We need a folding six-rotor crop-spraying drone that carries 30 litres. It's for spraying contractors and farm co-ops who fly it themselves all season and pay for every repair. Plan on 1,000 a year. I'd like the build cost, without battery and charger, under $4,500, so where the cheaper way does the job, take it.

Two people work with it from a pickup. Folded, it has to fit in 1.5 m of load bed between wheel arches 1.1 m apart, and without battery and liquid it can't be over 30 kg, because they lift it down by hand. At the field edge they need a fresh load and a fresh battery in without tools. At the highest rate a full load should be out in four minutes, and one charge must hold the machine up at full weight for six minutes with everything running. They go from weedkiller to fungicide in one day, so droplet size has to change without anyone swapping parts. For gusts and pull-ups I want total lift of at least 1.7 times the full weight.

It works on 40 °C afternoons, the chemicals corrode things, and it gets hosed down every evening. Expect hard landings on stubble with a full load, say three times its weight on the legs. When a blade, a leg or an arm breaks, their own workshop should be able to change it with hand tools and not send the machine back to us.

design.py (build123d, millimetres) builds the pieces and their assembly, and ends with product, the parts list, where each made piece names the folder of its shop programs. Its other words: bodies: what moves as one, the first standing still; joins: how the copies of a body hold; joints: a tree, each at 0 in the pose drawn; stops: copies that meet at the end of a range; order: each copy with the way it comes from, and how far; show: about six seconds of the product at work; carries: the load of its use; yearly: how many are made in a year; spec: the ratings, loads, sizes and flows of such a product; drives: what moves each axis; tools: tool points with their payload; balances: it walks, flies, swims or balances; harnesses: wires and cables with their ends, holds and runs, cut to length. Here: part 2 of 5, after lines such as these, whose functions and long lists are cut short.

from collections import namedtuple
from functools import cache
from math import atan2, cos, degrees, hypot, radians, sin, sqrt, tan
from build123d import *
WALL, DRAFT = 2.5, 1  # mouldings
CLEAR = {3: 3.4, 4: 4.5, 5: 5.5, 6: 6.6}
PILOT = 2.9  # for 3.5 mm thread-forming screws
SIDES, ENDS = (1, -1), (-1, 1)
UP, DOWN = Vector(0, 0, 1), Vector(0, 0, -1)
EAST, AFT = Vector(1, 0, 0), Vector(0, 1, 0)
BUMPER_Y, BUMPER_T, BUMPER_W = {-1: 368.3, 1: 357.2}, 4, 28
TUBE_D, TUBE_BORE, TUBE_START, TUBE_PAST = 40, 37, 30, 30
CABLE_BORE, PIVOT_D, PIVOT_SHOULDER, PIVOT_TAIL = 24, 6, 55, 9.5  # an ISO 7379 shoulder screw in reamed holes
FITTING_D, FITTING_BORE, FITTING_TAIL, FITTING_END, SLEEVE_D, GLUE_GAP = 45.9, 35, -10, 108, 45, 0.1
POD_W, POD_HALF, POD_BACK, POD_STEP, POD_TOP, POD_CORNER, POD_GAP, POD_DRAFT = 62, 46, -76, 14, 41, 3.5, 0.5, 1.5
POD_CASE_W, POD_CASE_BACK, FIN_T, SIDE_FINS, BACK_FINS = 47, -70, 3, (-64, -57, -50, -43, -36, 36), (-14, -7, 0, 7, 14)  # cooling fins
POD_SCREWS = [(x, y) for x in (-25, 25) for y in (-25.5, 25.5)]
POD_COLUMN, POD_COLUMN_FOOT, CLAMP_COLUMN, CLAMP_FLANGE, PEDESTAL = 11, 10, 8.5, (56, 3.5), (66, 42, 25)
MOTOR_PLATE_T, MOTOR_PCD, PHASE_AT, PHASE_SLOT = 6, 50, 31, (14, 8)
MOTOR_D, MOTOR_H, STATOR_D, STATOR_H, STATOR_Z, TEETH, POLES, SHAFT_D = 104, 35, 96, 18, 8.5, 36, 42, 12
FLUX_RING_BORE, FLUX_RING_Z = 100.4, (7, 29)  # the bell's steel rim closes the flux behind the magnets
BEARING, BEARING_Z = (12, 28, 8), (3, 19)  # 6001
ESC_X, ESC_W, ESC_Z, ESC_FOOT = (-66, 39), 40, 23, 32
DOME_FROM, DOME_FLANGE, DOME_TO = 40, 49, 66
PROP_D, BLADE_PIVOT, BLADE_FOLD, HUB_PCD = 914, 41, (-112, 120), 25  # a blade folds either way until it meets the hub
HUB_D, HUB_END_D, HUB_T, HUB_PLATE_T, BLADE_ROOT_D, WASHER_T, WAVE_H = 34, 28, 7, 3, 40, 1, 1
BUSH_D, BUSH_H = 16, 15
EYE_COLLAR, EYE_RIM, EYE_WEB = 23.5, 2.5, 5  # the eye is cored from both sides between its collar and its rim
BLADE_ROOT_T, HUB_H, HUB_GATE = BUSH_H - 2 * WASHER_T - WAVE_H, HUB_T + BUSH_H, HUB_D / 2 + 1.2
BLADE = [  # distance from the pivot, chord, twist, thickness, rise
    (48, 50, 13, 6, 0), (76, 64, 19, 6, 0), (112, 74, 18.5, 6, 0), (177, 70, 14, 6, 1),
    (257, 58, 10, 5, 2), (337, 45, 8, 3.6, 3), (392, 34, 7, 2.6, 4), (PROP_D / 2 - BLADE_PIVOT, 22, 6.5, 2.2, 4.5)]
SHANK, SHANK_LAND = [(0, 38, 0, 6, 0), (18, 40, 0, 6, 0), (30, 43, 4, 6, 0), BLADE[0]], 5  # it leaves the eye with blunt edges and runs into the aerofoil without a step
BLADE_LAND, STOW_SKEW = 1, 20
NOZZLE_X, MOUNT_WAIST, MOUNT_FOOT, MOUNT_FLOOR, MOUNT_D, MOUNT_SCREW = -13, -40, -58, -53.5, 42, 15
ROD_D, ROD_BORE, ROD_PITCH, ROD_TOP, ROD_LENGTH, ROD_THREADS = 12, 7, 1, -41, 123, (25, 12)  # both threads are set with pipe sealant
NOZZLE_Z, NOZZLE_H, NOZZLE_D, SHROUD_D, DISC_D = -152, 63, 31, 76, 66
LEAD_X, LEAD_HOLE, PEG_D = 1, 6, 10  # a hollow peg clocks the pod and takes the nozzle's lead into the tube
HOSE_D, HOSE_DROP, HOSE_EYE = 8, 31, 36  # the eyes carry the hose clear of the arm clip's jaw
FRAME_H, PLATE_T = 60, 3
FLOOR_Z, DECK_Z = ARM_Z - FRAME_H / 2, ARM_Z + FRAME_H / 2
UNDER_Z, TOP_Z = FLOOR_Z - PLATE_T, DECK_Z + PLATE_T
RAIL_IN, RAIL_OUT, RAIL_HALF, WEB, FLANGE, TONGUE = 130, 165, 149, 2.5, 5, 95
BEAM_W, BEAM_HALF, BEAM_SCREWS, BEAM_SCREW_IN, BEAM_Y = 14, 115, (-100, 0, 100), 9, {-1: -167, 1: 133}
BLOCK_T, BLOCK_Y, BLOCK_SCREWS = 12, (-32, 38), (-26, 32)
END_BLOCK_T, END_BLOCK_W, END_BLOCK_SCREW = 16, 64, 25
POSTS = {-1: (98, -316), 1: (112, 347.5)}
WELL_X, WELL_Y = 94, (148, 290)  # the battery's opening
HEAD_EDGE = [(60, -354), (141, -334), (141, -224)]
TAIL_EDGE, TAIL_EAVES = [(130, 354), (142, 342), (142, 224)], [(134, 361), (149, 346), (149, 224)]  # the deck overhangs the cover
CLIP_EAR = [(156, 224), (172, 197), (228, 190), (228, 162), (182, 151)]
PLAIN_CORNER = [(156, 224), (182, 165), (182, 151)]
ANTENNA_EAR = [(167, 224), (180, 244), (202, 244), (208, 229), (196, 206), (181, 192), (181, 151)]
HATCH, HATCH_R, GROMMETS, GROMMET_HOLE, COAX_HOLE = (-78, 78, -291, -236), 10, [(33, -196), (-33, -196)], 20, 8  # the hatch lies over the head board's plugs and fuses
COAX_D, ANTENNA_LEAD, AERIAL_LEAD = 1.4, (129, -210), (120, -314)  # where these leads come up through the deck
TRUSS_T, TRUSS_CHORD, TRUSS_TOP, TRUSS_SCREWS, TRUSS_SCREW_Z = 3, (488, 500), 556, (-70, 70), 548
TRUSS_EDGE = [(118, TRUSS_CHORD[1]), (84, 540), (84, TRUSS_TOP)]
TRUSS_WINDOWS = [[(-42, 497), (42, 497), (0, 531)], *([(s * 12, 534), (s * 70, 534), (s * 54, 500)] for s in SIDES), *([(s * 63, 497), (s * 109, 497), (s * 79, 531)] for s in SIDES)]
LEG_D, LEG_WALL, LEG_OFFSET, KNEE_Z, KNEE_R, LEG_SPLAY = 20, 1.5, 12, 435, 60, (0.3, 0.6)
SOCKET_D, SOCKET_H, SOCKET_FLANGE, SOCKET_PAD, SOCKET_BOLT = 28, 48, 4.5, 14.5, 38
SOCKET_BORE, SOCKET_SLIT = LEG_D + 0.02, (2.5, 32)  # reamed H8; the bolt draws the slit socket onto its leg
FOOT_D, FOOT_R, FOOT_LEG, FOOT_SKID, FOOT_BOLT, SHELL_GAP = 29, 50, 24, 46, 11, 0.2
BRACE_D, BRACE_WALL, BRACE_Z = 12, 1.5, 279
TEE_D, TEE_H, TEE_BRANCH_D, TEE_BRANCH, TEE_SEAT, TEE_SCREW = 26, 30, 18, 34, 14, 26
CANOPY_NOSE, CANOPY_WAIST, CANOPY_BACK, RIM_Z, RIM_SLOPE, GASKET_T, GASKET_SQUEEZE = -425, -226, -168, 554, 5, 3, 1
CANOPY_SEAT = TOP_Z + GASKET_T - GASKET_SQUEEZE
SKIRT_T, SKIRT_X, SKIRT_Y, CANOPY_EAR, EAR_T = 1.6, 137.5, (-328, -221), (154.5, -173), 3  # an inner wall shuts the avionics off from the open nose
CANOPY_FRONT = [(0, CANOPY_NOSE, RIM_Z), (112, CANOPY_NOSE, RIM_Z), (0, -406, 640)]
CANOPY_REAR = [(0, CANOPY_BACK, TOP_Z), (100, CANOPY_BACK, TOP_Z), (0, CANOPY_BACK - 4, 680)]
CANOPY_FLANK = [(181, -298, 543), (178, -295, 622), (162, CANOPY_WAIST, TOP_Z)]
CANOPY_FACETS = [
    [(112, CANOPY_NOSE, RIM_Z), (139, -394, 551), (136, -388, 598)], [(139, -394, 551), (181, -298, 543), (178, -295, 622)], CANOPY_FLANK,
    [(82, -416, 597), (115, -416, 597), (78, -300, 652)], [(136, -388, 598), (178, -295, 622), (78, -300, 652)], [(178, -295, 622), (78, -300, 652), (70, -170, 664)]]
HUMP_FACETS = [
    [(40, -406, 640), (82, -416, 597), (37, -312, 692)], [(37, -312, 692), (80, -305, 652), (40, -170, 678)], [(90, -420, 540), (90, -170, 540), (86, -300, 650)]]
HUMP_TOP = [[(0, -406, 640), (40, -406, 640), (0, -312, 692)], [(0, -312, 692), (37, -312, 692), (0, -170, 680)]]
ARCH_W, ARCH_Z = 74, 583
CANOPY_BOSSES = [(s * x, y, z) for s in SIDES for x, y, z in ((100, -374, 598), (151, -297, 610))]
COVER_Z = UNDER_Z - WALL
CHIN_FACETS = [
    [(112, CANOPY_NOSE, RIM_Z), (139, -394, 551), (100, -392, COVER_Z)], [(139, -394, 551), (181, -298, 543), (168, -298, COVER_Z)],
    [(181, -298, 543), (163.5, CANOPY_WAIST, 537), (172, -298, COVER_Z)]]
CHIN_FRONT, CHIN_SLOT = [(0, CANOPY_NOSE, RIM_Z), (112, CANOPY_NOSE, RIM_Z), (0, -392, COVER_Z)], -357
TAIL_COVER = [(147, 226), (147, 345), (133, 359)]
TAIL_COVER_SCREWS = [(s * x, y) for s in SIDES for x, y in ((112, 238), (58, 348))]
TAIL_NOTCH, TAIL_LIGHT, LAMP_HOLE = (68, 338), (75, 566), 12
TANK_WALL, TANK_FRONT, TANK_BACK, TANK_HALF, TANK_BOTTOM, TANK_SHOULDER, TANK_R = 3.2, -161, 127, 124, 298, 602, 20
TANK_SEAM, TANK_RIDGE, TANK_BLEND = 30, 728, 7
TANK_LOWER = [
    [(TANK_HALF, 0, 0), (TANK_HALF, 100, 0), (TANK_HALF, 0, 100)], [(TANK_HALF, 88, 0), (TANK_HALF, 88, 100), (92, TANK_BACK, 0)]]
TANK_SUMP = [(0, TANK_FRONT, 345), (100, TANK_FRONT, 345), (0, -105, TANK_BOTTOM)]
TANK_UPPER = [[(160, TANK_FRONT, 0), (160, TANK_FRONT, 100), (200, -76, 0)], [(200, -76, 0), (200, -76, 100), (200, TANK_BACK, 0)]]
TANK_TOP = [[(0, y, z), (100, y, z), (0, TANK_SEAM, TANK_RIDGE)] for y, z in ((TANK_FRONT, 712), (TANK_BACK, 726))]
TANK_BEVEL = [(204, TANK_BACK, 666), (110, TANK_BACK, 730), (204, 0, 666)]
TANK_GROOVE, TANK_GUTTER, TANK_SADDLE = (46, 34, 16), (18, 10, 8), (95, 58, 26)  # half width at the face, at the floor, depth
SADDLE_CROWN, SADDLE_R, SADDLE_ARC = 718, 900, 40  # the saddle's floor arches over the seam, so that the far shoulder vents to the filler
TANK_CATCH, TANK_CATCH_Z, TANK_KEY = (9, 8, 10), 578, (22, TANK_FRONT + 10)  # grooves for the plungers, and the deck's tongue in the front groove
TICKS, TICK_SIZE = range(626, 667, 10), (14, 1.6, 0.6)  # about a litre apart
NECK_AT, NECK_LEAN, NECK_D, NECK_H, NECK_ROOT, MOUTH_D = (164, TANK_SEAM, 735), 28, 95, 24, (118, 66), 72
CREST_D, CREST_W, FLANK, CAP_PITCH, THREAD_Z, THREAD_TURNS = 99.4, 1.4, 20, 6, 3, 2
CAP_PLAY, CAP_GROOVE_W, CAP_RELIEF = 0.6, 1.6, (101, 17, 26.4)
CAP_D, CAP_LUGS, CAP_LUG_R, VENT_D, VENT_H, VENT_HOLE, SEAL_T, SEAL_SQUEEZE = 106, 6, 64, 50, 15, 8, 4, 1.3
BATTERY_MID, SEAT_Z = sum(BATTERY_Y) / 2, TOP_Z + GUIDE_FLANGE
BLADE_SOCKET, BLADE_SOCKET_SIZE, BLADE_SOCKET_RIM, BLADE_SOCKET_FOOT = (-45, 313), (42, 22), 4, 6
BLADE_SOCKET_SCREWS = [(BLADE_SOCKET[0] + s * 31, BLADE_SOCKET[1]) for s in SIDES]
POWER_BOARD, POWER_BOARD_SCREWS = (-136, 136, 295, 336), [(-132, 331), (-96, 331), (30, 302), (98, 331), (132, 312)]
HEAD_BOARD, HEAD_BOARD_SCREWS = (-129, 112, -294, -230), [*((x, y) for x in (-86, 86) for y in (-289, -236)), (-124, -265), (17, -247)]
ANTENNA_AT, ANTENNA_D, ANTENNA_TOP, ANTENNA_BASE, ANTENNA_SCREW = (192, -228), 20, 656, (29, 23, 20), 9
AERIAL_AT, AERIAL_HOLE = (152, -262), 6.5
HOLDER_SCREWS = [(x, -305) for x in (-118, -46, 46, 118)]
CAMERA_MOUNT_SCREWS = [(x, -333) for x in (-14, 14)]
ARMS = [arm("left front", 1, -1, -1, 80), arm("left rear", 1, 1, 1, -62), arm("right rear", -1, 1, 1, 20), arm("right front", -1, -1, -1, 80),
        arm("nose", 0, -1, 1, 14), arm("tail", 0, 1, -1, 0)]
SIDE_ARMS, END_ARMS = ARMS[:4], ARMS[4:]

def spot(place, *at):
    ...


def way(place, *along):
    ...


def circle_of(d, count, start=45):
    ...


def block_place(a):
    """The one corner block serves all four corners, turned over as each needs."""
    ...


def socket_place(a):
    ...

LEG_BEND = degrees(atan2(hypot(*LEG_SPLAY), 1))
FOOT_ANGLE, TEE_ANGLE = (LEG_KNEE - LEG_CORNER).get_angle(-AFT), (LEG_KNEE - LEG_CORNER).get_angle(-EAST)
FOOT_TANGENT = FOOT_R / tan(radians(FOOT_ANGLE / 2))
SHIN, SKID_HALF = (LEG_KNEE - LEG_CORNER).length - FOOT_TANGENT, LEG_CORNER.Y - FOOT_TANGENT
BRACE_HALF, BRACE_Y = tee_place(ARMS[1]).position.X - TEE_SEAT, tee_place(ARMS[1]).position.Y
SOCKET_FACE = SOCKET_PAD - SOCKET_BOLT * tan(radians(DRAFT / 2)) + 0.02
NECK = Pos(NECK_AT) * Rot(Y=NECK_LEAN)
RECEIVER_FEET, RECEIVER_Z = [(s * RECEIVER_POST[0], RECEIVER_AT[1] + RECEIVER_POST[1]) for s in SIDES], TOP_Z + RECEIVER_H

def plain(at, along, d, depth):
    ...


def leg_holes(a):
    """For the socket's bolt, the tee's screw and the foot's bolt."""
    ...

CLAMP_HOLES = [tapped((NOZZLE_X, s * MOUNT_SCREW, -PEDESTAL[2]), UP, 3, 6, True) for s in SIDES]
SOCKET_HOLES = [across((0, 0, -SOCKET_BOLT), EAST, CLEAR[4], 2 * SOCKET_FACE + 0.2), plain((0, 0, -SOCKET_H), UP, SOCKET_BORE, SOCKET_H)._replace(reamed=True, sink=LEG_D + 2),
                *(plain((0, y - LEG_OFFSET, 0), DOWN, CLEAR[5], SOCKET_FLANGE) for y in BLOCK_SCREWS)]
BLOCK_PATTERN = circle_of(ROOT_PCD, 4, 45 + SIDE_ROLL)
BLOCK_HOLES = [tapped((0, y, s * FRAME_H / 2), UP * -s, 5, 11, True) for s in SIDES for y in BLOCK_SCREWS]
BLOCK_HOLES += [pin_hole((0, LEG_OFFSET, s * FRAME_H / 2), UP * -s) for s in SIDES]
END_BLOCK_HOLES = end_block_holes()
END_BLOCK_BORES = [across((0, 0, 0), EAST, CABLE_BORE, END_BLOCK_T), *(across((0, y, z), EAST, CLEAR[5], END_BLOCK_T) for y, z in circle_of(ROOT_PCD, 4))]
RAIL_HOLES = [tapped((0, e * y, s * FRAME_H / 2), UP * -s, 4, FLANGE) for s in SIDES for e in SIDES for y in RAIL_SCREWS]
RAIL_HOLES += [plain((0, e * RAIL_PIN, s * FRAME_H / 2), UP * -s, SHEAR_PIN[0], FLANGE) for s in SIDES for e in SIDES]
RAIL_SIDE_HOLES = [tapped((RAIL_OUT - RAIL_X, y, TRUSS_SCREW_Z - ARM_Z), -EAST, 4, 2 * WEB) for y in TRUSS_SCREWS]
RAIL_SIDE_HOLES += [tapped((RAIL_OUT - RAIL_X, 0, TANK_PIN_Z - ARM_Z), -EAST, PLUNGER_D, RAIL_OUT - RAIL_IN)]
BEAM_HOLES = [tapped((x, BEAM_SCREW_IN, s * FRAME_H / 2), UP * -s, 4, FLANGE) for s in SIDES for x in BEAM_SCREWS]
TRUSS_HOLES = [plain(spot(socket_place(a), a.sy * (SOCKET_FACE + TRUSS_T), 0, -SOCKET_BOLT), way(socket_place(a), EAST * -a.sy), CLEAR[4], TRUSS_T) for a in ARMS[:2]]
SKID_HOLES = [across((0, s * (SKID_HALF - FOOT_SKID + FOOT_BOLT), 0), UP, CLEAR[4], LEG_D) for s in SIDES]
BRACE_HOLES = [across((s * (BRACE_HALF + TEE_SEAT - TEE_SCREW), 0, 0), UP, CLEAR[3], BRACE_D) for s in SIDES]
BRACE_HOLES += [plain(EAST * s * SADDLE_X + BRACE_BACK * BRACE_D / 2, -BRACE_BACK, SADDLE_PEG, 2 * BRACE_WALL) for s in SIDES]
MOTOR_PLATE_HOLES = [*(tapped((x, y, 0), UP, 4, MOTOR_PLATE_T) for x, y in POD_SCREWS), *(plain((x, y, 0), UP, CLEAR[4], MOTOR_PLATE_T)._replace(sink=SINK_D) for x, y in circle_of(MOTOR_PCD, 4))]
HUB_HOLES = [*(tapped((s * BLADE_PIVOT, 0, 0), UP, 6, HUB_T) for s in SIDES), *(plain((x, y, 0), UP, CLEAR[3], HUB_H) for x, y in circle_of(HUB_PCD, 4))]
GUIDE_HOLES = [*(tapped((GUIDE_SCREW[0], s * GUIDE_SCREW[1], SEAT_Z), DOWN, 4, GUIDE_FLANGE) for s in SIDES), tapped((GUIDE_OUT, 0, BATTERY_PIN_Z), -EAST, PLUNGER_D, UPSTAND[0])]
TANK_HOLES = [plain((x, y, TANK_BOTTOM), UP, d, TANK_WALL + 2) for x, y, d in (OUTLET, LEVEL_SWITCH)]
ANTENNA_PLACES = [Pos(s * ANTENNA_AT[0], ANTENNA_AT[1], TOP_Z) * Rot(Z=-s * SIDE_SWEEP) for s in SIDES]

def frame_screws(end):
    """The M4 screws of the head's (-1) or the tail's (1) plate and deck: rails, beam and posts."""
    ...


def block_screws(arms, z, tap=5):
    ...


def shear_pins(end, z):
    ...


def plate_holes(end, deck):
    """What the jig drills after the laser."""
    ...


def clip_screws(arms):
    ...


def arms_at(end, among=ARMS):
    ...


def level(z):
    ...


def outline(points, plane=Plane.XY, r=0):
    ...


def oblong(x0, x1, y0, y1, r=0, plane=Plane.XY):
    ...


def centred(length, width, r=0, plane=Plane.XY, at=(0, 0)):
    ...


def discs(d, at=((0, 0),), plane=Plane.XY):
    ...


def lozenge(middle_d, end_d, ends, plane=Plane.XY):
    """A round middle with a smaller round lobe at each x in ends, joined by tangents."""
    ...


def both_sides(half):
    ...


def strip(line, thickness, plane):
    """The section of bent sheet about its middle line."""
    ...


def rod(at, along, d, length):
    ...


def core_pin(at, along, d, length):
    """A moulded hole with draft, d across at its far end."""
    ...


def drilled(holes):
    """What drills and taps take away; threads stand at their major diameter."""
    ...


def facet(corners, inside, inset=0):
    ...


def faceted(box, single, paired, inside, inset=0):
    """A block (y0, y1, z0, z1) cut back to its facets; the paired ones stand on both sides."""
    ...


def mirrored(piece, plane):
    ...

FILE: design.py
def clamp_casting():
    length, width, drop = PEDESTAL
    under = level(-POD_GAP)
    with BuildPart() as clamp:
        extrude(centred(length + 1, width + 1, 18, under, (NOZZLE_X, 0)), POD_GAP - drop, taper=DRAFT)
        extrude(centred(length - 2 * WALL, width - 2 * WALL, 15, level(-drop), (NOZZLE_X, 0)), 8, taper=3, mode=Mode.SUBTRACT)
        extrude(discs(9, [h.at + UP * drop for h in CLAMP_HOLES], under), POD_GAP - drop, taper=POD_DRAFT)
        with BuildPart():
            add(rod((-POD_HALF, 0, 0), EAST, TUBE_D + 6, 2 * POD_HALF))
            extrude(centred(2 * POD_HALF, POD_W, plane=under), -CLAMP_FLANGE[1])
            extrude(centred(2 * POD_HALF - 1.5, CLAMP_FLANGE[0], POD_CORNER, under), -drop, taper=POD_DRAFT, mode=Mode.INTERSECT)
        for x, _ in POD_SCREWS[::2]:
            extrude(centred(POD_COLUMN, POD_W, 3, under, (x, 0)), POD_GAP - CLAMP_COLUMN, taper=POD_DRAFT)
        add(rod((-POD_HALF - 2, 0, 0), EAST, TUBE_D, 2 * POD_HALF + 4), mode=Mode.SUBTRACT)
        extrude(discs(PEG_D, [(LEAD_X, 0)], level(-TUBE_D / 2 - 1)), 2.6, taper=2)
        extrude(discs(CLEAR[4], POD_SCREWS, level(-CLAMP_COLUMN)), CLAMP_COLUMN, taper=-3, mode=Mode.SUBTRACT)
        extrude(discs(LEAD_HOLE, [(LEAD_X, 0)], level(8 - drop)), -8, taper=-3, mode=Mode.SUBTRACT)
    return clamp.part


def make_pod_clamp():
    with BuildPart() as clamp:
        add(clamp_casting())
        add(drilled(CLAMP_HOLES), mode=Mode.SUBTRACT)
    return clamp.part


def motor_plate_face():
    """It covers the case and its columns, and leaves the fins open to the wash."""
    ear, case = POD_SCREWS[-1][0] + POD_COLUMN / 2, POD_CASE_W / 2
    side = [(POD_CASE_BACK, case), (-ear - 2, case), (-ear, POD_W / 2), (ear, POD_W / 2), (ear + 2, case), (POD_HALF, case)]
    with BuildSketch() as face:
        add(outline([*side, *((x, -y) for x, y in side[::-1])], r=POD_CORNER))
        with Locations((PHASE_AT, 0)):
            SlotCenterToCenter(*PHASE_SLOT, rotation=90, mode=Mode.SUBTRACT)
    return face.sketch


def make_motor_plate():
    with BuildPart() as plate:
        extrude(motor_plate_face(), MOTOR_PLATE_T)
        add(drilled(MOTOR_PLATE_HOLES), mode=Mode.SUBTRACT)
    return plate.part


def make_light_dome():
    r = TUBE_D / 2 - GLUE_GAP
    with BuildPart() as dome:
        with BuildSketch(Plane.XZ):
            with BuildLine():
                Polyline((r - 2.4, DOME_FLANGE), (r - 2.2, DOME_FROM), (r - 0.1, DOME_FROM), (r, POD_HALF), (r + 1.5, POD_HALF), (r + 1.4, DOME_FLANGE - 1), (r, DOME_FLANGE))
                RadiusArc((r, DOME_FLANGE), (3, DOME_TO), -19)
                Polyline((3, DOME_TO), (0, DOME_TO), (0, DOME_TO - 2.2), (2.5, DOME_TO - 2.2))
                RadiusArc((2.5, DOME_TO - 2.2), (r - 2.4, DOME_FLANGE), 16.8)
            make_face()
        revolve(axis=Axis.Z)
    return dome.part


def make_speed_controller():
    with BuildPart() as esc:
        extrude(oblong(*ESC_X, -ESC_W / 2, ESC_W / 2, 3, level(ESC_Z)), POD_TOP - ESC_Z)
        extrude(oblong(PHASE_AT - 7, ESC_X[1], -12, 12, plane=level(ESC_Z + 3)), POD_TOP, mode=Mode.SUBTRACT)  # phase terminals
        extrude(oblong(ESC_FOOT, ESC_X[1], -11, 11, 2, level(-8)), ESC_Z + 8)  # lead outlet
        add(rod((ESC_X[1], 0, 0), EAST, 12, 0.8))  # navigation lamp
    return esc.part


def make_motor_base():
    with BuildPart() as base:
        revolve(outline([(BEARING[1] / 2, 0), (39, 0), (46, 3), (46, 5), (18, 5), (18, 27), (BEARING[1] / 2, 27), (BEARING[1] / 2, BEARING_Z[1]), (12.5, BEARING_Z[1]),
                         (12.5, BEARING_Z[0] + BEARING[2]), (BEARING[1] / 2, BEARING_Z[0] + BEARING[2])], Plane.XZ), Axis.Z)
        extrude(discs(4, circle_of(MOTOR_PCD, 4)), 5, mode=Mode.SUBTRACT)
        extrude(discs(9, [p for start in (70, 90, 110) for p in circle_of(74, 2, start)]), 5, mode=Mode.SUBTRACT)  # cooling air
    return base.part


def make_motor_stator():
    """A stack of insulated 0.2 mm laminations."""
    with BuildPart() as stator:
        with BuildSketch(level(STATOR_Z)):
            Circle(35)
            with PolarLocations(0, TEETH):
                add(outline([(34, -1.5), (46, -1.5), (46.5, -3.2), (STATOR_D / 2 - 0.1, -3.2), (STATOR_D / 2 - 0.1, 3.2), (46.5, 3.2), (46, 1.5), (34, 1.5)]))
            Circle(18, mode=Mode.SUBTRACT)
            add(discs(10, circle_of(52, 8)), mode=Mode.SUBTRACT)
        extrude(amount=STATOR_H)
    return stator.part


def make_motor_winding():
    with BuildPart() as winding:
        with Locations((0, 0, STATOR_Z + STATOR_H / 2)), PolarLocations(41, TEETH):
            Box(9.5, 5.8, STATOR_H + 4)
            Box(9.5, 3, STATOR_H, mode=Mode.SUBTRACT)
        revolve(oblong(35.5, 38, STATOR_Z - 3, STATOR_Z - 1, plane=Plane.XZ), Axis.Z)  # links between the coils
    return winding.part


def make_motor_bell():
    r, top, spigot, seat = MOTOR_D / 2, BEARING_Z[1] + BEARING[2], FLUX_RING_BORE / 2, FLUX_RING_Z[1]
    with BuildPart() as bell:
        revolve(outline([(0, 1), (8, 1), (8, BEARING_Z[0]), (SHAFT_D / 2, BEARING_Z[0]), (SHAFT_D / 2, top), (8, top), (8, 29), (17, 29), (20, 32), (r - 4, 31), (r - 3, seat - 2), (spigot, seat - 2),
                         (spigot, seat), (r, seat), (r, MOTOR_H - 4), (r - 3, MOTOR_H - 1), (22, MOTOR_H), (SHAFT_D / 2 - 0.02, MOTOR_H), (SHAFT_D / 2 - 0.02, MOTOR_H + 2.5), (5.5, MOTOR_H + 3), (0, MOTOR_H + 3)], Plane.XZ), Axis.Z)
        extrude(discs(15, circle_of(70, 10, 18), level(30)), 6, mode=Mode.SUBTRACT)  # vents
        extrude(discs(3, circle_of(HUB_PCD, 4), level(29)), 6, mode=Mode.SUBTRACT)  # propeller face: four M3 on 25
    return bell.part


def make_motor_flux_ring():
    with BuildPart() as yoke:
        revolve(oblong(FLUX_RING_BORE / 2, MOTOR_D / 2, *FLUX_RING_Z, plane=Plane.XZ), Axis.Z)
    return yoke.part


def make_motor_magnets():
    with BuildPart() as magnets:
        with BuildSketch(level(STATOR_Z)):
            Circle(FLUX_RING_BORE / 2)
            Circle(STATOR_D / 2 + 0.4, mode=Mode.SUBTRACT)
            with PolarLocations(STATOR_D / 2, POLES):
                Rectangle(4, 1.2, mode=Mode.SUBTRACT)
        extrude(amount=STATOR_H)
    return magnets.part


def ring(bore, d, height):
    with BuildPart() as piece:
        revolve(oblong(bore / 2, d / 2, 0, height, plane=Plane.XZ), Axis.Z)
    return piece.part


def make_bearing_outer():
    return ring(17.3, *BEARING[1:])


def make_bearing_inner():
    return ring(BEARING[0], 17.1, BEARING[2])


# ---------------------------------------------------------------- propeller
def blade_plane(row, spin):
    """A section's plane: x toward the leading edge, from the middle of the shank and from 40% of the aerofoil's chord."""
    at, _, twist, _, rise = row
    return Plane((at, 0, rise), x_dir=(0, spin * cos(radians(twist)), sin(radians(twist))), z_dir=(spin, 0, 0))


def blade_section(row, spin):
    at, chord, twist, thick, _ = row
    foil = min(at / BLADE[0][0], 1)  # from the flat shank to the full aerofoil
    camber, lead, land = 0.035 * chord * min(twist / 13, 1), 0.5 - 0.1 * foil, SHANK_LAND + (BLADE_LAND - SHANK_LAND) * foil
    shape = [(0, 0), (0.06, 0.5), (0.18, 0.87), (0.35, 1), (0.6, 0.8), (0.82, 0.4), (1, 0)]
    upper, lower = ([(chord * (lead - u), 4 * camber * u * (1 - u) + s * (land + t * (thick - land)) / 2) for u, t in shape] for s in SIDES)
    with BuildSketch(blade_plane(row, spin)) as section:
        with BuildLine():
            Spline(*upper)
            Line(upper[-1], lower[-1])
            Spline(*lower[::-1])
            Line(lower[0], upper[0])
        make_face()
    return section.sketch


@cache
def make_blade_ccw():
    with BuildPart() as blade:
        for rows in (SHANK, BLADE):
            loft([blade_section(row, 1) for row in rows])
        extrude(discs(BLADE_ROOT_D), BLADE_ROOT_T / 2, both=True)
        inner, outer, floor, top = EYE_COLLAR / 2, BLADE_ROOT_D / 2 - EYE_RIM, EYE_WEB / 2, BLADE_ROOT_T / 2 + 2
        for s in SIDES:
            revolve(outline([(inner, s * top), (inner + 0.2, s * floor), (outer - 0.2, s * floor), (outer, s * top)], Plane.XZ, 0.6), Axis.Z, mode=Mode.SUBTRACT)
        Hole(BUSH_D / 2 + 0.12)
    return blade.part


def make_blade_cw():
    return mirrored(make_blade_ccw(), Plane.XZ)


def hub_casting():
    with BuildPart() as hub:
        extrude(lozenge(HUB_D + 2, HUB_END_D, (-BLADE_PIVOT, BLADE_PIVOT)), HUB_T, taper=2)
        extrude(discs(HUB_D), HUB_H, taper=1.5)
        extrude(discs(18, plane=level(HUB_H)), HUB_T - 1 - HUB_H, taper=3, mode=Mode.SUBTRACT)
        fillet(hub.edges().filter_by_position(Axis.Z, HUB_T - 1.1, HUB_T - 0.9), 0.8)
        extrude(oblong(-3, 3, 0, HUB_GATE), HUB_T / 2)  # land for the gate
    return hub.part


def make_hub():
    with BuildPart() as hub:
        add(hub_casting())
        Hole(SHAFT_D / 2)
        add(drilled(HUB_HOLES), mode=Mode.SUBTRACT)
    return hub.part


def hub_plate_face():
    with BuildSketch() as face:
        add(lozenge(HUB_D + 2, HUB_END_D, (-BLADE_PIVOT, BLADE_PIVOT)))
        add(discs(CLEAR[3], circle_of(HUB_PCD, 4)), mode=Mode.SUBTRACT)
        add(discs(6.2, [(s * BLADE_PIVOT, 0) for s in SIDES]), mode=Mode.SUBTRACT)
        Circle(6, mode=Mode.SUBTRACT)
    return face.sketch


def make_hub_plate():
    with BuildPart() as plate:
        extrude(hub_plate_face(), HUB_PLATE_T)
    return plate.part


def make_blade_washer():
    return ring(BUSH_D + 0.5, HUB_END_D, WASHER_T)


def make_blade_spring():
    return ring(BUSH_D + 0.5, HUB_END_D - 2, WAVE_H)


def make_blade_bush():
    return ring(6.1, BUSH_D, BUSH_H)


# ---------------------------------------------------------------- nozzle drop
def mount_body(inset=0):
    length, width, drop = PEDESTAL
    rows = [(length, width + 1, -drop), (MOUNT_D + 2, MOUNT_D, MOUNT_WAIST), (MOUNT_D + 1, MOUNT_D - 1, MOUNT_FOOT + inset)]
    with BuildPart() as body:
        loft([centred(a - 2 * inset, b - 2 * inset, b / 2 - 2 - inset, level(z)) for a, b, z in rows], ruled=True)
    return body.part


def hose_notch():
    with BuildPart() as notch:
        extrude(outline(both_sides([(6.5, -PEDESTAL[2] + 1), (5.5, -HOSE_DROP - 6)]), Plane.YZ), -80)
    return notch.part


def make_nozzle_mount():
    screws = [(0, s * MOUNT_SCREW) for s in SIDES]
    with BuildPart() as mount:
        add(mount_body())
        with BuildPart(mode=Mode.SUBTRACT):
            add(mount_body(WALL))
            split(bisect_by=level(MOUNT_FLOOR))
            for _, y in screws:
                extrude(centred(11, 15, 5, level(-PEDESTAL[2]), (0, y * 1.15)), MOUNT_FOOT, taper=-DRAFT / 2, mode=Mode.SUBTRACT)
        add(hose_notch(), mode=Mode.SUBTRACT)
        extrude(discs(7.8, screws, level(MOUNT_FOOT)), -MOUNT_FOOT - PEDESTAL[2] - 5, taper=DRAFT / 2, mode=Mode.SUBTRACT)
        extrude(discs(CLEAR[3], screws), MOUNT_FOOT, mode=Mode.SUBTRACT)
        extrude(discs(ROD_D + 0.3), MOUNT_FOOT, mode=Mode.SUBTRACT)
        extrude(discs(LEAD_HOLE - 1, [(LEAD_X - NOZZLE_X, 0)]), MOUNT_FOOT, mode=Mode.SUBTRACT)
    return mount.part


def make_drop_rod():
    with BuildPart() as drop:
        revolve(oblong(ROD_BORE / 2, ROD_D / 2, -ROD_LENGTH, 0, plane=Plane.XZ), Axis.Z)
        chamfer(drop.edges().filter_by(GeomType.CIRCLE).group_by(SortBy.RADIUS)[-1], 0.7)
    return drop.part


ELBOW_Z, ELBOW_REACH = -HOSE_DROP - MOUNT_FLOOR, 20


def make_hose_elbow():
    seat = ROD_TOP - MOUNT_FLOOR
    with BuildPart() as elbow:
        with BuildSketch():
            RegularPolygon(8, 6, major_radius=False)
        extrude(amount=15)
        extrude(discs(14), ELBOW_Z + 5)
        add(rod((0, 0, ELBOW_Z), -EAST, 10.5, ELBOW_REACH))
        add([rod((0, 0, 0), UP, ROD_D, seat), rod((0, 0, seat), UP, 6, ELBOW_Z + 3 - seat)], mode=Mode.SUBTRACT)
        add(rod((0, 0, ELBOW_Z), -EAST, 5, ELBOW_REACH), mode=Mode.SUBTRACT)
    return elbow.part


def make_nozzle_body():
    r = NOZZLE_D / 2
    with BuildPart() as body:
        revolve(outline([(ROD_D / 2, 0), (8, 0), (r, -14), (r, -48), (r + 3, -52), (SHROUD_D / 2 - 2, -58), (SHROUD_D / 2, -60), (SHROUD_D / 2, -NOZZLE_H), (2.03, -NOZZLE_H), (2.03, -50),
                         (8.5, -50), (8.5, -22), (0, -22), (0, -17), (3, -17), (3, -ROD_THREADS[1]), (ROD_D / 2, -ROD_THREADS[1])], Plane.XZ), Axis.Z)
        add(rod((0, -13.5, -15.5), AFT, 2.4, 27), mode=Mode.SUBTRACT)  # the liquid passes the motor on both sides
        add([rod((0, s * 12, -15), DOWN, 2.8, NOZZLE_H) for s in SIDES], mode=Mode.SUBTRACT)
        add(rod((LEAD_X - NOZZLE_X - 1.5, 0, -16), UP, 5.5, 10))  # M5 socket
    return body.part


def make_spray_disc():
    top = -NOZZLE_H - 1
    with BuildPart() as disc:
        revolve(outline([(0, -23), (8, -23), (8, -49.9), (2, -49.9), (2, top), (6, top), (8, top - 6), (DISC_D / 2 - 8, top - 6), (DISC_D / 2, top - 1), (DISC_D / 2, top - 3),
                         (DISC_D / 2 - 7, top - 9), (0, top - 11)], Plane.XZ), Axis.Z)
        with Locations((0, 0, top - 4.5)), PolarLocations(22, 18):
            Box(12, 1, 4)  # ribs throw the liquid outward
    return disc.part


# ---------------------------------------------------------------- frame
def plate_face(end, deck):
    """The lower plate or the deck of the head (-1) or the tail (1)."""
    clips = deck == (end > 0)
    corner = CLIP_EAR if clips else ANTENNA_EAR if deck else PLAIN_CORNER
    edge = HEAD_EDGE if end < 0 else TAIL_EAVES if deck else TAIL_EDGE
    middle = [(19, end * 343), (25, edge[0][1])] if deck else [(BUMPER_W / 2 + 2, end * BUMPER_Y[end]), (30, edge[0][1])]  # a notch for the hinge root, or the bumper's tongue
    key = [(TANK_KEY[0] + 10, BEAM_Y[end]), TANK_KEY] if deck and end < 0 else []
    half = [*middle, *edge, *((x, end * y) for x, y in corner), (RAIL_OUT - 0.5, end * 146), (RAIL_OUT - 0.5, end * TONGUE), (RAIL_IN, end * TONGUE), (RAIL_IN, BEAM_Y[end]), *key]
    with BuildSketch() as face:
        add(outline(both_sides(half), r=3.5))
        add(discs(CLEAR[4], frame_screws(end)), mode=Mode.SUBTRACT)
        add(discs(CLEAR[5], block_screws(arms_at(end), DECK_Z if deck else FLOOR_Z)), mode=Mode.SUBTRACT)
        if clips:
            add(discs(CLEAR[4], clip_screws(arms_at(-end, SIDE_ARMS))), mode=Mode.SUBTRACT)
        if end > 0:
            add(oblong(-WELL_X, WELL_X, *WELL_Y, 6), mode=Mode.SUBTRACT)
        if end > 0 and deck:
            add(centred(BLADE_SOCKET_SIZE[0] + 1, BLADE_SOCKET_SIZE[1] + 1, 3.5, at=BLADE_SOCKET), mode=Mode.SUBTRACT)
            for h in GUIDE_HOLES[:2]:
                add(discs(CLEAR[h.tap], both_sides([(h.at.X, BATTERY_MID + h.at.Y)])), mode=Mode.SUBTRACT)
        if end < 0 and deck:
            add(oblong(*HATCH, HATCH_R), mode=Mode.SUBTRACT)
            add(discs(COAX_HOLE, both_sides([ANTENNA_AT, ANTENNA_LEAD, AERIAL_LEAD])), mode=Mode.SUBTRACT)
            add(discs(CLEAR[3], [tuple(spot(p, s * ANTENNA_SCREW, 0, 0))[:2] for p in ANTENNA_PLACES for s in SIDES]), mode=Mode.SUBTRACT)
            add(discs(CLEAR[3], RECEIVER_FEET), mode=Mode.SUBTRACT)
        if end < 0 and not deck:
            add(discs(GROMMET_HOLE, GROMMETS), mode=Mode.SUBTRACT)
    return face.sketch


def frame_plate(end, deck):
    with BuildPart() as plate:
        extrude(plate_face(end, deck), PLATE_T)
        add(drilled(plate_holes(end, deck)), mode=Mode.SUBTRACT)
    return plate.part


def make_head_plate():
    return frame_plate(-1, False)


def make_tail_plate():
    return frame_plate(1, False)


def make_head_deck():
    return frame_plate(-1, True)


def make_tail_deck():
    return frame_plate(1, True)


def rail_section():
    with BuildSketch(Plane.XZ) as section:
        RectangleRounded(RAIL_OUT - RAIL_IN, FRAME_H, 1)
        x, z = (RAIL_OUT - RAIL_IN) / 2 - WEB, FRAME_H / 2 - FLANGE
        add(oblong(-x, x - WEB, -z, z, 2), mode=Mode.SUBTRACT)  # the outer web is thicker for the truss screws and the plunger
    return section.sketch


def make_rail():
    with BuildPart() as rail:
        extrude(rail_section(), RAIL_HALF, both=True)
        add(drilled(RAIL_HOLES + RAIL_SIDE_HOLES), mode=Mode.SUBTRACT)
    return rail.part


def beam_section():
    half = [(0, FRAME_H / 2), (BEAM_W, FRAME_H / 2), (BEAM_W, FRAME_H / 2 - FLANGE), (WEB, FRAME_H / 2 - FLANGE)]
    return outline([*half, *((y, -z) for y, z in half[::-1])], Plane.YZ, 1)


def make_cross_beam():
    with BuildPart() as beam:
        extrude(beam_section(), BEAM_HALF, both=True)
        add(drilled(BEAM_HOLES), mode=Mode.SUBTRACT)
    return beam.part


def make_corner_block():
    with BuildPart() as block:
        extrude(oblong(*BLOCK_Y, -FRAME_H / 2, FRAME_H / 2, plane=Plane.YZ), BLOCK_T / 2, both=True)
        extrude(discs(CABLE_BORE, plane=Plane.YZ), BLOCK_T, both=True, mode=Mode.SUBTRACT)
        chamfer(block.edges().filter_by(GeomType.CIRCLE), 1)
        extrude(discs(CLEAR[5], BLOCK_PATTERN, Plane.YZ), BLOCK_T, both=True, mode=Mode.SUBTRACT)
        add(drilled(BLOCK_HOLES), mode=Mode.SUBTRACT)
    return block.part


def make_end_block():
    own = block_place(END_ARMS[1]).inverse()
    with BuildPart() as block:
        Box(END_BLOCK_T, END_BLOCK_W, 2 * FRAME_H)
        split(bisect_by=Plane(own * Pos(Z=DECK_Z)), keep=Keep.BOTTOM)
        split(bisect_by=Plane(own * Pos(Z=FLOOR_Z)), keep=Keep.TOP)
        add(drilled(END_BLOCK_BORES + END_BLOCK_HOLES), mode=Mode.SUBTRACT)
    return block.part


def make_arm_bumper():
    """It hooks over the plate's edge, which lies on y = 0."""
    hook = [(-7, 0), (0, 0), (0, PLATE_T), (-2.5, PLATE_T), (-2.5, PLATE_T + 3), (BUMPER_T, PLATE_T + 3), (BUMPER_T, -3), (-7, -3)]
    with BuildPart() as bumper:
        extrude(outline(hook, Plane.YZ), BUMPER_W / 2, both=True)
    return bumper.part


def truss_line():
    """The truss from above; its ends turn in to lie on the leg sockets."""
    socket = socket_place(ARMS[1])
    bolt, along = spot(socket, SOCKET_FACE + TRUSS_T / 2, 0, 0), way(socket, AFT)
    tip, bend = bolt - along * 8, bolt + along * ((RAIL_OUT + TRUSS_T / 2 - bolt.X) / along.X)
    return [(tip.X, -tip.Y), (bend.X, -bend.Y), (bend.X, bend.Y), (tip.X, tip.Y)]


def truss_face(half_length, plane=Plane.XY):
    with BuildSketch(plane) as face:
        add(outline(both_sides([(half_length, TRUSS_CHORD[0]), (half_length, TRUSS_CHORD[1]), *TRUSS_EDGE])))
        fillet(face.vertices().filter_by(lambda v: abs(v.X) < half_length - 1), 4)
        for window in TRUSS_WINDOWS:
            add(outline(window, r=2.5), mode=Mode.SUBTRACT)
        add(discs(CLEAR[4], [(y, TRUSS_SCREW_Z) for y in TRUSS_SCREWS]), mode=Mode.SUBTRACT)
    return face.sketch


def make_side_truss():
    with BuildPart() as truss:
        extrude(strip(truss_line(), TRUSS_T, level(TRUSS_CHORD[0] - 1)), 80)
        extrude(truss_face(200, Plane.YZ), 200, mode=Mode.INTERSECT)
        add(drilled(TRUSS_HOLES), mode=Mode.SUBTRACT)
    return truss.part


# ---------------------------------------------------------------- landing gear
def socket_core():
    return Solid.make_cone(LEG_D / 2 - 0.3, LEG_D / 2 - 1.2, SOCKET_H, Plane((0, 0, 0), z_dir=DOWN))


def socket_casting():
    ends = [y - LEG_OFFSET for y in BLOCK_SCREWS]
    slit, depth = SOCKET_SLIT
    with BuildPart() as socket:
        extrude(lozenge(SOCKET_D + 5, 13, ends, Plane.XY.rotated((0, 0, 90))), -SOCKET_FLANGE, taper=DRAFT)
        extrude(centred(SOCKET_D + 5.4, 7, 1), -SOCKET_FLANGE, taper=DRAFT)  # a flat land for the gate
        extrude(discs(SOCKET_D), -SOCKET_H, taper=DRAFT / 2)
        extrude(centred(2 * SOCKET_PAD, 10, 1), -SOCKET_H, taper=DRAFT / 2)
        with BuildPart():  # gusset
            extrude(oblong(-1.8, 1.8, ends[0] + 7, 0), -SOCKET_BOLT, taper=DRAFT)
            split(bisect_by=facet([(0, ends[0] + 7, -SOCKET_FLANGE), (1, ends[0] + 7, -SOCKET_FLANGE), (0, -12, -SOCKET_BOLT)], (0, 0, 0)), keep=Keep.BOTTOM)
        add(socket_core(), mode=Mode.SUBTRACT)
        extrude(outline(both_sides([(slit / 2, depth - SOCKET_H), (slit / 2 + 1, -SOCKET_H - 3)]), Plane.XZ, 1), -SOCKET_D, mode=Mode.SUBTRACT)
    return socket.part


def make_leg_socket():
    with BuildPart() as socket:
        add(socket_casting())
        add(drilled(SOCKET_HOLES), mode=Mode.SUBTRACT)
    return socket.part


def leg(a):
    knee = (0, KNEE_Z - UNDER_Z)
    with BuildPart() as tube:
        with BuildLine(Plane.XZ):
            FilletPolyline((0, 0), knee, (SHIN * sin(radians(LEG_BEND)), knee[1] - SHIN * cos(radians(LEG_BEND))), radius=KNEE_R)
        with BuildSketch():
            Circle(LEG_D / 2)
            Circle(LEG_D / 2 - LEG_WALL, mode=Mode.SUBTRACT)
        sweep()
        add(drilled([h._replace(at=h.at - h.along, depth=h.depth + 2) for h in leg_holes(a)]), mode=Mode.SUBTRACT)
    return tube.part


def make_leg_a():
    return leg(ARMS[0])


def make_leg_b():
    return leg(ARMS[1])


def cross_tube(d, wall, half, plane, holes):
    with BuildPart() as tube:
        with BuildSketch(plane):
            Circle(d / 2)
            Circle(d / 2 - wall, mode=Mode.SUBTRACT)
        extrude(amount=half, both=True)
        add(drilled([h._replace(at=h.at - h.along, depth=h.depth + 2) for h in holes]), mode=Mode.SUBTRACT)
    return tube.part


def make_skid():
    return cross_tube(LEG_D, LEG_WALL, SKID_HALF, Plane.XZ, SKID_HOLES)


def make_brace():
    return cross_tube(BRACE_D, BRACE_WALL, BRACE_HALF, Plane.YZ, BRACE_HOLES)


FOOT_BOLTS = [(FOOT_TANGENT + FOOT_SKID - FOOT_BOLT, 0), circle_of(2 * (FOOT_TANGENT + FOOT_LEG - FOOT_BOLT), 1, FOOT_ANGLE)[0]]
FOOT_SEAT = FOOT_D / 2 - 1


def drafted_end(turn, reach, half):
    with BuildPart() as wedge:
        extrude(outline([(reach - 0.1, 0), (reach + 2, 0), (reach + 2, 16), (reach - 1, 16)], Plane(Rot(Z=turn) * Plane.XZ.location)), half, both=True)
    return wedge.part


def foot_body(d, past=0):
    with BuildPart() as body:
        start = Plane.YZ.offset(FOOT_TANGENT)
        extrude(discs(d, plane=start), FOOT_SKID + past)
        revolve(discs(d, plane=start), Axis((FOOT_TANGENT, FOOT_R, 0), DOWN), 180 - FOOT_ANGLE)
        extrude(discs(d, plane=Plane(Rot(Z=FOOT_ANGLE) * start.location)), FOOT_LEG + past)
    return body.part


@cache
def make_foot_shell_a():
    with BuildPart() as shell:
        add(foot_body(FOOT_D))
        add(foot_body(LEG_D, 1), mode=Mode.SUBTRACT)
        split(bisect_by=level(SHELL_GAP))
        for turn, reach in ((0, FOOT_TANGENT + FOOT_SKID), (FOOT_ANGLE, FOOT_TANGENT + FOOT_LEG)):
            add(drafted_end(turn, reach, FOOT_D / 2 + 1), mode=Mode.SUBTRACT)
        extrude(discs(CLEAR[4], FOOT_BOLTS), FOOT_D, mode=Mode.SUBTRACT)
        extrude(discs(12, FOOT_BOLTS, level(FOOT_SEAT)), 2, mode=Mode.SUBTRACT)
    return shell.part


def make_foot_shell_b():
    return mirrored(make_foot_shell_a(), Plane.XY)


TEE_LEG = way(Rot(Z=TEE_ANGLE), EAST)
TEE_BOLTS = [(0, TEE_D / 2 + 1.6), (TEE_SCREW, TEE_BRANCH_D / 2 + 0.3)]  # along the brace, and the height of the seats


def tee_body(leg_d, branch_d, past=0):
    with BuildPart() as body:
        add(rod(TEE_LEG * (-TEE_H / 2 - past), TEE_LEG, leg_d, TEE_H + 2 * past))
        add(rod((0, 0, 0), EAST, branch_d, TEE_BRANCH + past))
    return body.part

@cache
def make_tee_shell_a():
    with BuildPart() as shell:
        add(tee_body(TEE_D, TEE_BRANCH_D))
        for x, seat in TEE_BOLTS:
            extrude(discs(8, [(x, 0)]), seat, taper=DRAFT)
        add(tee_body(LEG_D, BRACE_D, past=1), mode=Mode.SUBTRACT)
        split(bisect_by=level(SHELL_GAP))
        for turn, reach in ((0, TEE_BRANCH), (TEE_ANGLE, TEE_H / 2), (TEE_ANGLE + 180, TEE_H / 2)):
            add(drafted_end(turn, reach, TEE_D / 2 + 0.2), mode=Mode.SUBTRACT)
        extrude(discs(CLEAR[3], [(x, 0) for x, _ in TEE_BOLTS]), TEE_D, mode=Mode.SUBTRACT)
    return shell.part


def make_tee_shell_b():
    return mirrored(make_tee_shell_a(), Plane.XY)


# ---------------------------------------------------------------- covers
def rim(y):
    return RIM_Z - (y - CANOPY_NOSE) * tan(radians(RIM_SLOPE))


def canopy_body(inset=0):
    box, inside = (-450, -150, 520, 720), (0, -300, 600)
    with BuildPart() as body:
        add(faceted(box, [CANOPY_FRONT, CANOPY_REAR], CANOPY_FACETS, inside, inset))
        add(faceted(box, [CANOPY_FRONT, CANOPY_REAR, *HUMP_TOP], HUMP_FACETS, inside, inset))
    return body.part


def under_canopy():
    """All that lies below the canopy's rim, and the arch for the nose arm."""
    with BuildPart() as under:
        extrude(outline([(-500, rim(-500)), (CANOPY_WAIST - 3, rim(CANOPY_WAIST - 3)), (CANOPY_WAIST, CANOPY_SEAT), (-90, CANOPY_SEAT), (-90, 470), (-500, 470)], Plane.YZ), 260, both=True)
        with BuildSketch(Plane.XZ.offset(395)) as arch:
            add(outline(both_sides([(ARCH_W / 2 + 3, 500), (ARCH_W / 2 - 2, ARCH_Z + ARCH_W / 2)])))
            fillet(arch.vertices().group_by(Axis.Y)[-1], 30)
        extrude(amount=105)
    return under.part


def make_canopy():
    skirt, seat = both_sides([(175, SKIRT_Y[1]), (SKIRT_X, SKIRT_Y[1]), (SKIRT_X, SKIRT_Y[0])]), level(CANOPY_SEAT)
    ears = both_sides([CANOPY_EAR])
    with BuildPart() as canopy:
        add(canopy_body())
        for s in SIDES:
            extrude(centred(16, 9, 4, seat, (s * (CANOPY_EAR[0] - 3.5), CANOPY_EAR[1])), EAR_T, taper=DRAFT)
        with BuildPart(mode=Mode.SUBTRACT):
            add(canopy_body(WALL))
            for x, y, z in CANOPY_BOSSES:
                extrude(discs(7, [(x, y)], level(z)), 30, taper=-DRAFT, mode=Mode.SUBTRACT)
            loft([strip(skirt, SKIRT_T + rise * tan(radians(1.1 * DRAFT)), seat.offset(rise)) for rise in (0, 100)], ruled=True, mode=Mode.SUBTRACT)
        add(under_canopy(), mode=Mode.SUBTRACT)
        add([core_pin(at, UP, PILOT - 0.3, 15) for at in CANOPY_BOSSES], mode=Mode.SUBTRACT)
        extrude(discs(7, ears, seat), TOP_Z - CANOPY_SEAT, taper=DRAFT)  # these feet set the gasket's squeeze
        extrude(discs(CLEAR[3], ears, seat), EAR_T, both=True, mode=Mode.SUBTRACT)
    return canopy.part


def gasket_face():
    flank = facet(CANOPY_FLANK, (0, -300, 600))
    x = lambda y: (flank.origin.dot(flank.z_dir) - y * flank.z_dir.Y - TOP_Z * flank.z_dir.Z) / flank.z_dir.X
    (front, waist), back, side = (y - 2.3 for y in SKIRT_Y), CANOPY_BACK + 0.8, SKIRT_X + 2.3
    with BuildSketch() as face:
        add(outline(both_sides([(x(back) + 1, back), (x(waist) + 1, waist), (side, waist), (side, front)])))
        offset(amount=-4.6, mode=Mode.SUBTRACT)
    return face.sketch


def make_canopy_gasket():
    with BuildPart() as gasket:
        extrude(gasket_face(), GASKET_T)
    return gasket.part


RIM = facet([(0, CANOPY_NOSE, RIM_Z), (100, CANOPY_NOSE, RIM_Z), (0, CANOPY_WAIST, rim(CANOPY_WAIST))], (0, 0, 0))
GATE_LAND = (30, CANOPY_WAIST - 2.8)  # a flat on the floor's rear edge takes the gate


def chin_body(inset=0):
    return faceted((-470, -150, COVER_Z, 570), [CHIN_FRONT], CHIN_FACETS, (0, -300, 560), inset)


def chin_slot():
    """The nose arm folds down through it."""
    with BuildPart() as slot:
        extrude(oblong(-ARCH_W / 2, ARCH_W / 2, -460, CHIN_SLOT, 6, level(COVER_Z)), 40, taper=DRAFT)
    return slot.part


def make_head_cover():
    with BuildPart() as cover:
        add(chin_body())
        add(chin_body(WALL), mode=Mode.SUBTRACT)
        split(bisect_by=RIM, keep=Keep.BOTTOM)
        split(bisect_by=Plane((0, CANOPY_WAIST - 3, rim(CANOPY_WAIST)), z_dir=(0, 1, -0.03)), keep=Keep.BOTTOM)
        extrude(centred(14, 3, plane=level(COVER_Z), at=(GATE_LAND[0], GATE_LAND[1] - 1.5)), WALL)
        add(chin_slot(), mode=Mode.SUBTRACT)
        for x, y, z in CANOPY_BOSSES:  # screw towers
            extrude(discs(12.5, [(x, y)], level(z)), UNDER_Z - 1 - z, taper=-0.7)
            extrude(discs(8, [(x, y)], level(z - 3)), COVER_Z - z, taper=-0.7, mode=Mode.SUBTRACT)
            add(rod((x, y, z), DOWN, 3.9, 4), mode=Mode.SUBTRACT)
        for d, at in ((11, block_screws(END_ARMS[:1], FLOOR_Z) + shear_pins(-1, FLOOR_Z)[-1:] + both_sides([POSTS[-1]])),
                      (CLEAR[4], HOLDER_SCREWS), (CLEAR[3], CAMERA_MOUNT_SCREWS), (AERIAL_HOLE, both_sides([AERIAL_AT]))):
            extrude(discs(d, at, level(COVER_Z)), WALL, mode=Mode.SUBTRACT)
        extrude(discs(5, HEAD_BOARD_SCREWS, level(UNDER_Z)), -0.8, mode=Mode.SUBTRACT)  # room for the screws' tips
    return cover.part


TAIL_RIM = DECK_Z - 0.3


def tail_body(inset=0):
    (x0, y0), (x1, y1), (x2, y2) = TAIL_COVER
    corner = inset * tan(radians(22.5))
    with BuildPart() as body:
        with BuildSketch(level(TAIL_RIM)) as plan:
            add(outline(both_sides([(x0 - inset, y0 - 30 * inset), (x1 - inset, y1 - corner), (x2 - corner, y2 - inset)])))
            fillet(plan.vertices().filter_by(lambda v: v.Y > y0 + 1), 14 - inset)
        extrude(amount=COVER_Z + inset - TAIL_RIM, taper=DRAFT)
    return body.part


def tail_notch():
    width, y = TAIL_NOTCH
    with BuildPart() as notch:
        extrude(outline(both_sides([(width / 2, TOP_Z), (width / 2 - 2, COVER_Z)]), Plane.XZ.offset(-y)), -80)
    return notch.part


LAMP = Pos(TAIL_LIGHT[0], TAIL_COVER[2][1] - (TAIL_RIM - TAIL_LIGHT[1]) * tan(radians(DRAFT)), TAIL_LIGHT[1]) * Rot(X=-90 - DRAFT)
LAMP_BORE = plain(LAMP.position, way(LAMP, DOWN), LAMP_HOLE, 4)


def tail_moulding():
    with BuildPart() as cover:
        add(tail_body())
        add(tail_body(WALL), mode=Mode.SUBTRACT)
        add(tail_notch(), mode=Mode.SUBTRACT)
        extrude(oblong(-WELL_X - 1, WELL_X + 1, WELL_Y[0], WELL_Y[1] + 1, 6, level(COVER_Z)), WALL, mode=Mode.SUBTRACT)
        for d, at in ((11, both_sides([POSTS[1]])), (CLEAR[3], TAIL_COVER_SCREWS)):
            extrude(discs(d, at, level(COVER_Z)), WALL, mode=Mode.SUBTRACT)
        extrude(discs(5, POWER_BOARD_SCREWS + BLADE_SOCKET_SCREWS, level(UNDER_Z)), -0.8, mode=Mode.SUBTRACT)
    return cover.part


def make_tail_cover():
    with BuildPart() as cover:
        add(tail_moulding())
        add(rod(spot(LAMP, UP), LAMP_BORE.along, LAMP_HOLE, 6), mode=Mode.SUBTRACT)
    return cover.part


# ---------------------------------------------------------------- tank
def channel(sizes, inset, plane, r=10):
    """The section of a groove whose face lies on y = 0."""
    face, floor, depth = sizes
    slope = atan2(depth, face - floor)
    floor += inset * tan(slope / 2)
    with BuildSketch(plane) as section:
        add(outline(both_sides([(floor + (depth + inset + 8) / tan(slope), 8), (floor, -depth - inset)])))
        fillet(section.vertices().group_by(Axis.Y)[0], r + inset)
    return section.sketch


def thread_turn(crest_r, crest_w):
    """One turn of the filler's thread, from z = 0."""
    root_r = NECK_D / 2 - 0.6
    root_w = crest_w + 2 * (crest_r - root_r) * tan(radians(FLANK))
    with BuildPart() as turn:
        with BuildLine() as path:
            Helix(CAP_PITCH, CAP_PITCH, NECK_D / 2)
        sweep(outline([(root_r, -root_w / 2), (crest_r, -crest_w / 2), (crest_r, crest_w / 2), (root_r, root_w / 2)], Plane.XZ), path.line, is_frenet=True)
    return turn.part


def neck_thread():
    """Both ends taper into the neck, so that the cap finds its lead."""
    with BuildPart() as rib:
        with Locations(*[(0, 0, THREAD_Z + k * CAP_PITCH) for k in range(THREAD_TURNS)]):
            add(thread_turn(CREST_D / 2, CREST_W))
        for z, s in ((THREAD_Z, 1), (THREAD_Z + THREAD_TURNS * CAP_PITCH, -1)):
            extrude(oblong(NECK_D / 2 - 0.3, CREST_D, -s, s * 20, plane=level(z)), CAP_PITCH / 2, both=True, mode=Mode.SUBTRACT)
    return rib.part


def level_ticks():
    (x0, y0, _), _, (x1, y1, _) = TANK_UPPER[0]
    along = Vector(x1 - x0, y1 - y0).normalized()
    length, width, depth = TICK_SIZE
    with BuildPart() as ticks:
        for z in TICKS:
            extrude(centred(length, width, plane=Plane(Vector(x1, y1, z) - along * length, x_dir=along, z_dir=along.cross(UP))), -depth, taper=45)
    return ticks.part


@cache
def tank_body(inset=0):
    lower = faceted((TANK_FRONT, TANK_BACK, TANK_BOTTOM, TANK_SHOULDER + 60), [TANK_SUMP], TANK_LOWER, (0, 0, 500), inset)
    upper = faceted((TANK_FRONT, TANK_BACK, TANK_SHOULDER, 760), [*TANK_TOP, TANK_BEVEL], TANK_UPPER, (0, 0, 650), inset)
    with BuildPart() as body:
        for half in (lower, upper):
            with BuildPart() as rounded:
                add(half)
                fillet(rounded.edges(), TANK_R - inset)
        fillet(body.edges(Select.NEW), TANK_BLEND + inset)
        arch = Pos(0, TANK_SEAM, SADDLE_CROWN - SADDLE_R) * Rot(X=SADDLE_ARC / 2)
        revolve(channel(TANK_SADDLE, inset, Plane(arch * Pos(Z=SADDLE_R + TANK_SADDLE[2]) * Plane.XZ.location)), Axis(arch.position, -EAST), SADDLE_ARC, mode=Mode.SUBTRACT)
        fillet(body.edges(Select.NEW), TANK_BLEND - inset)
        for sizes, plane in ((TANK_GROOVE, Plane((0, TANK_FRONT, 500), x_dir=-EAST)), (TANK_GUTTER, Plane((0, TANK_FRONT + TANK_GROOVE[2], 500), x_dir=-EAST))):
            extrude(channel(sizes, inset, plane), 320, both=True, mode=Mode.SUBTRACT)
            fillet(body.edges(Select.NEW), TANK_BLEND - inset)
        for s in SIDES:
            extrude(channel(TANK_CATCH, inset, Plane((s * TANK_HALF, 0, TANK_CATCH_Z), x_dir=UP * s, z_dir=AFT), 3), 320, both=True, mode=Mode.SUBTRACT)
            fillet(body.edges(Select.NEW), 4 - inset)
        with BuildSketch(Plane(NECK * Plane.XZ.location)) as neck:
            add(outline([(0, NECK_H - inset), (NECK_D / 2 - inset, NECK_H - inset), (NECK_D / 2 - inset, -4), (NECK_ROOT[0] / 2 - inset, -NECK_ROOT[1]), (20, -NECK_ROOT[1] - 20), (0, -NECK_ROOT[1] - 20)]))
            fillet(neck.vertices().sort_by_distance((NECK_D, NECK_D, 0))[0], 4.5 - inset)
        revolve(axis=Axis(NECK.position, way(NECK, UP)))
        if not inset:
            add(NECK * neck_thread())
            add(level_ticks(), mode=Mode.SUBTRACT)
    return body.part


def make_tank():
    with BuildPart() as tank:
        add(tank_body())
        add(tank_body(TANK_WALL), mode=Mode.SUBTRACT)
        add(rod(spot(NECK, 0, 0, NECK_H + 1), way(NECK, DOWN), MOUTH_D, 8), mode=Mode.SUBTRACT)
        add(drilled(TANK_HOLES), mode=Mode.SUBTRACT)
    return tank.part


CAP_ROOF = NECK_H + SEAL_T - SEAL_SQUEEZE  # the seal bears on the neck itself, outside the screen's flange
CAP_TOP, CAP_BORE = CAP_ROOF + 3, NECK_D + 2 * CAP_PLAY
CAP_INSIDE = [(0, CAP_BORE / 2 + 1.5), (1.5, CAP_BORE / 2), (CAP_RELIEF[1], CAP_BORE / 2), *((z, CAP_RELIEF[0] / 2) for z in CAP_RELIEF[1:])]
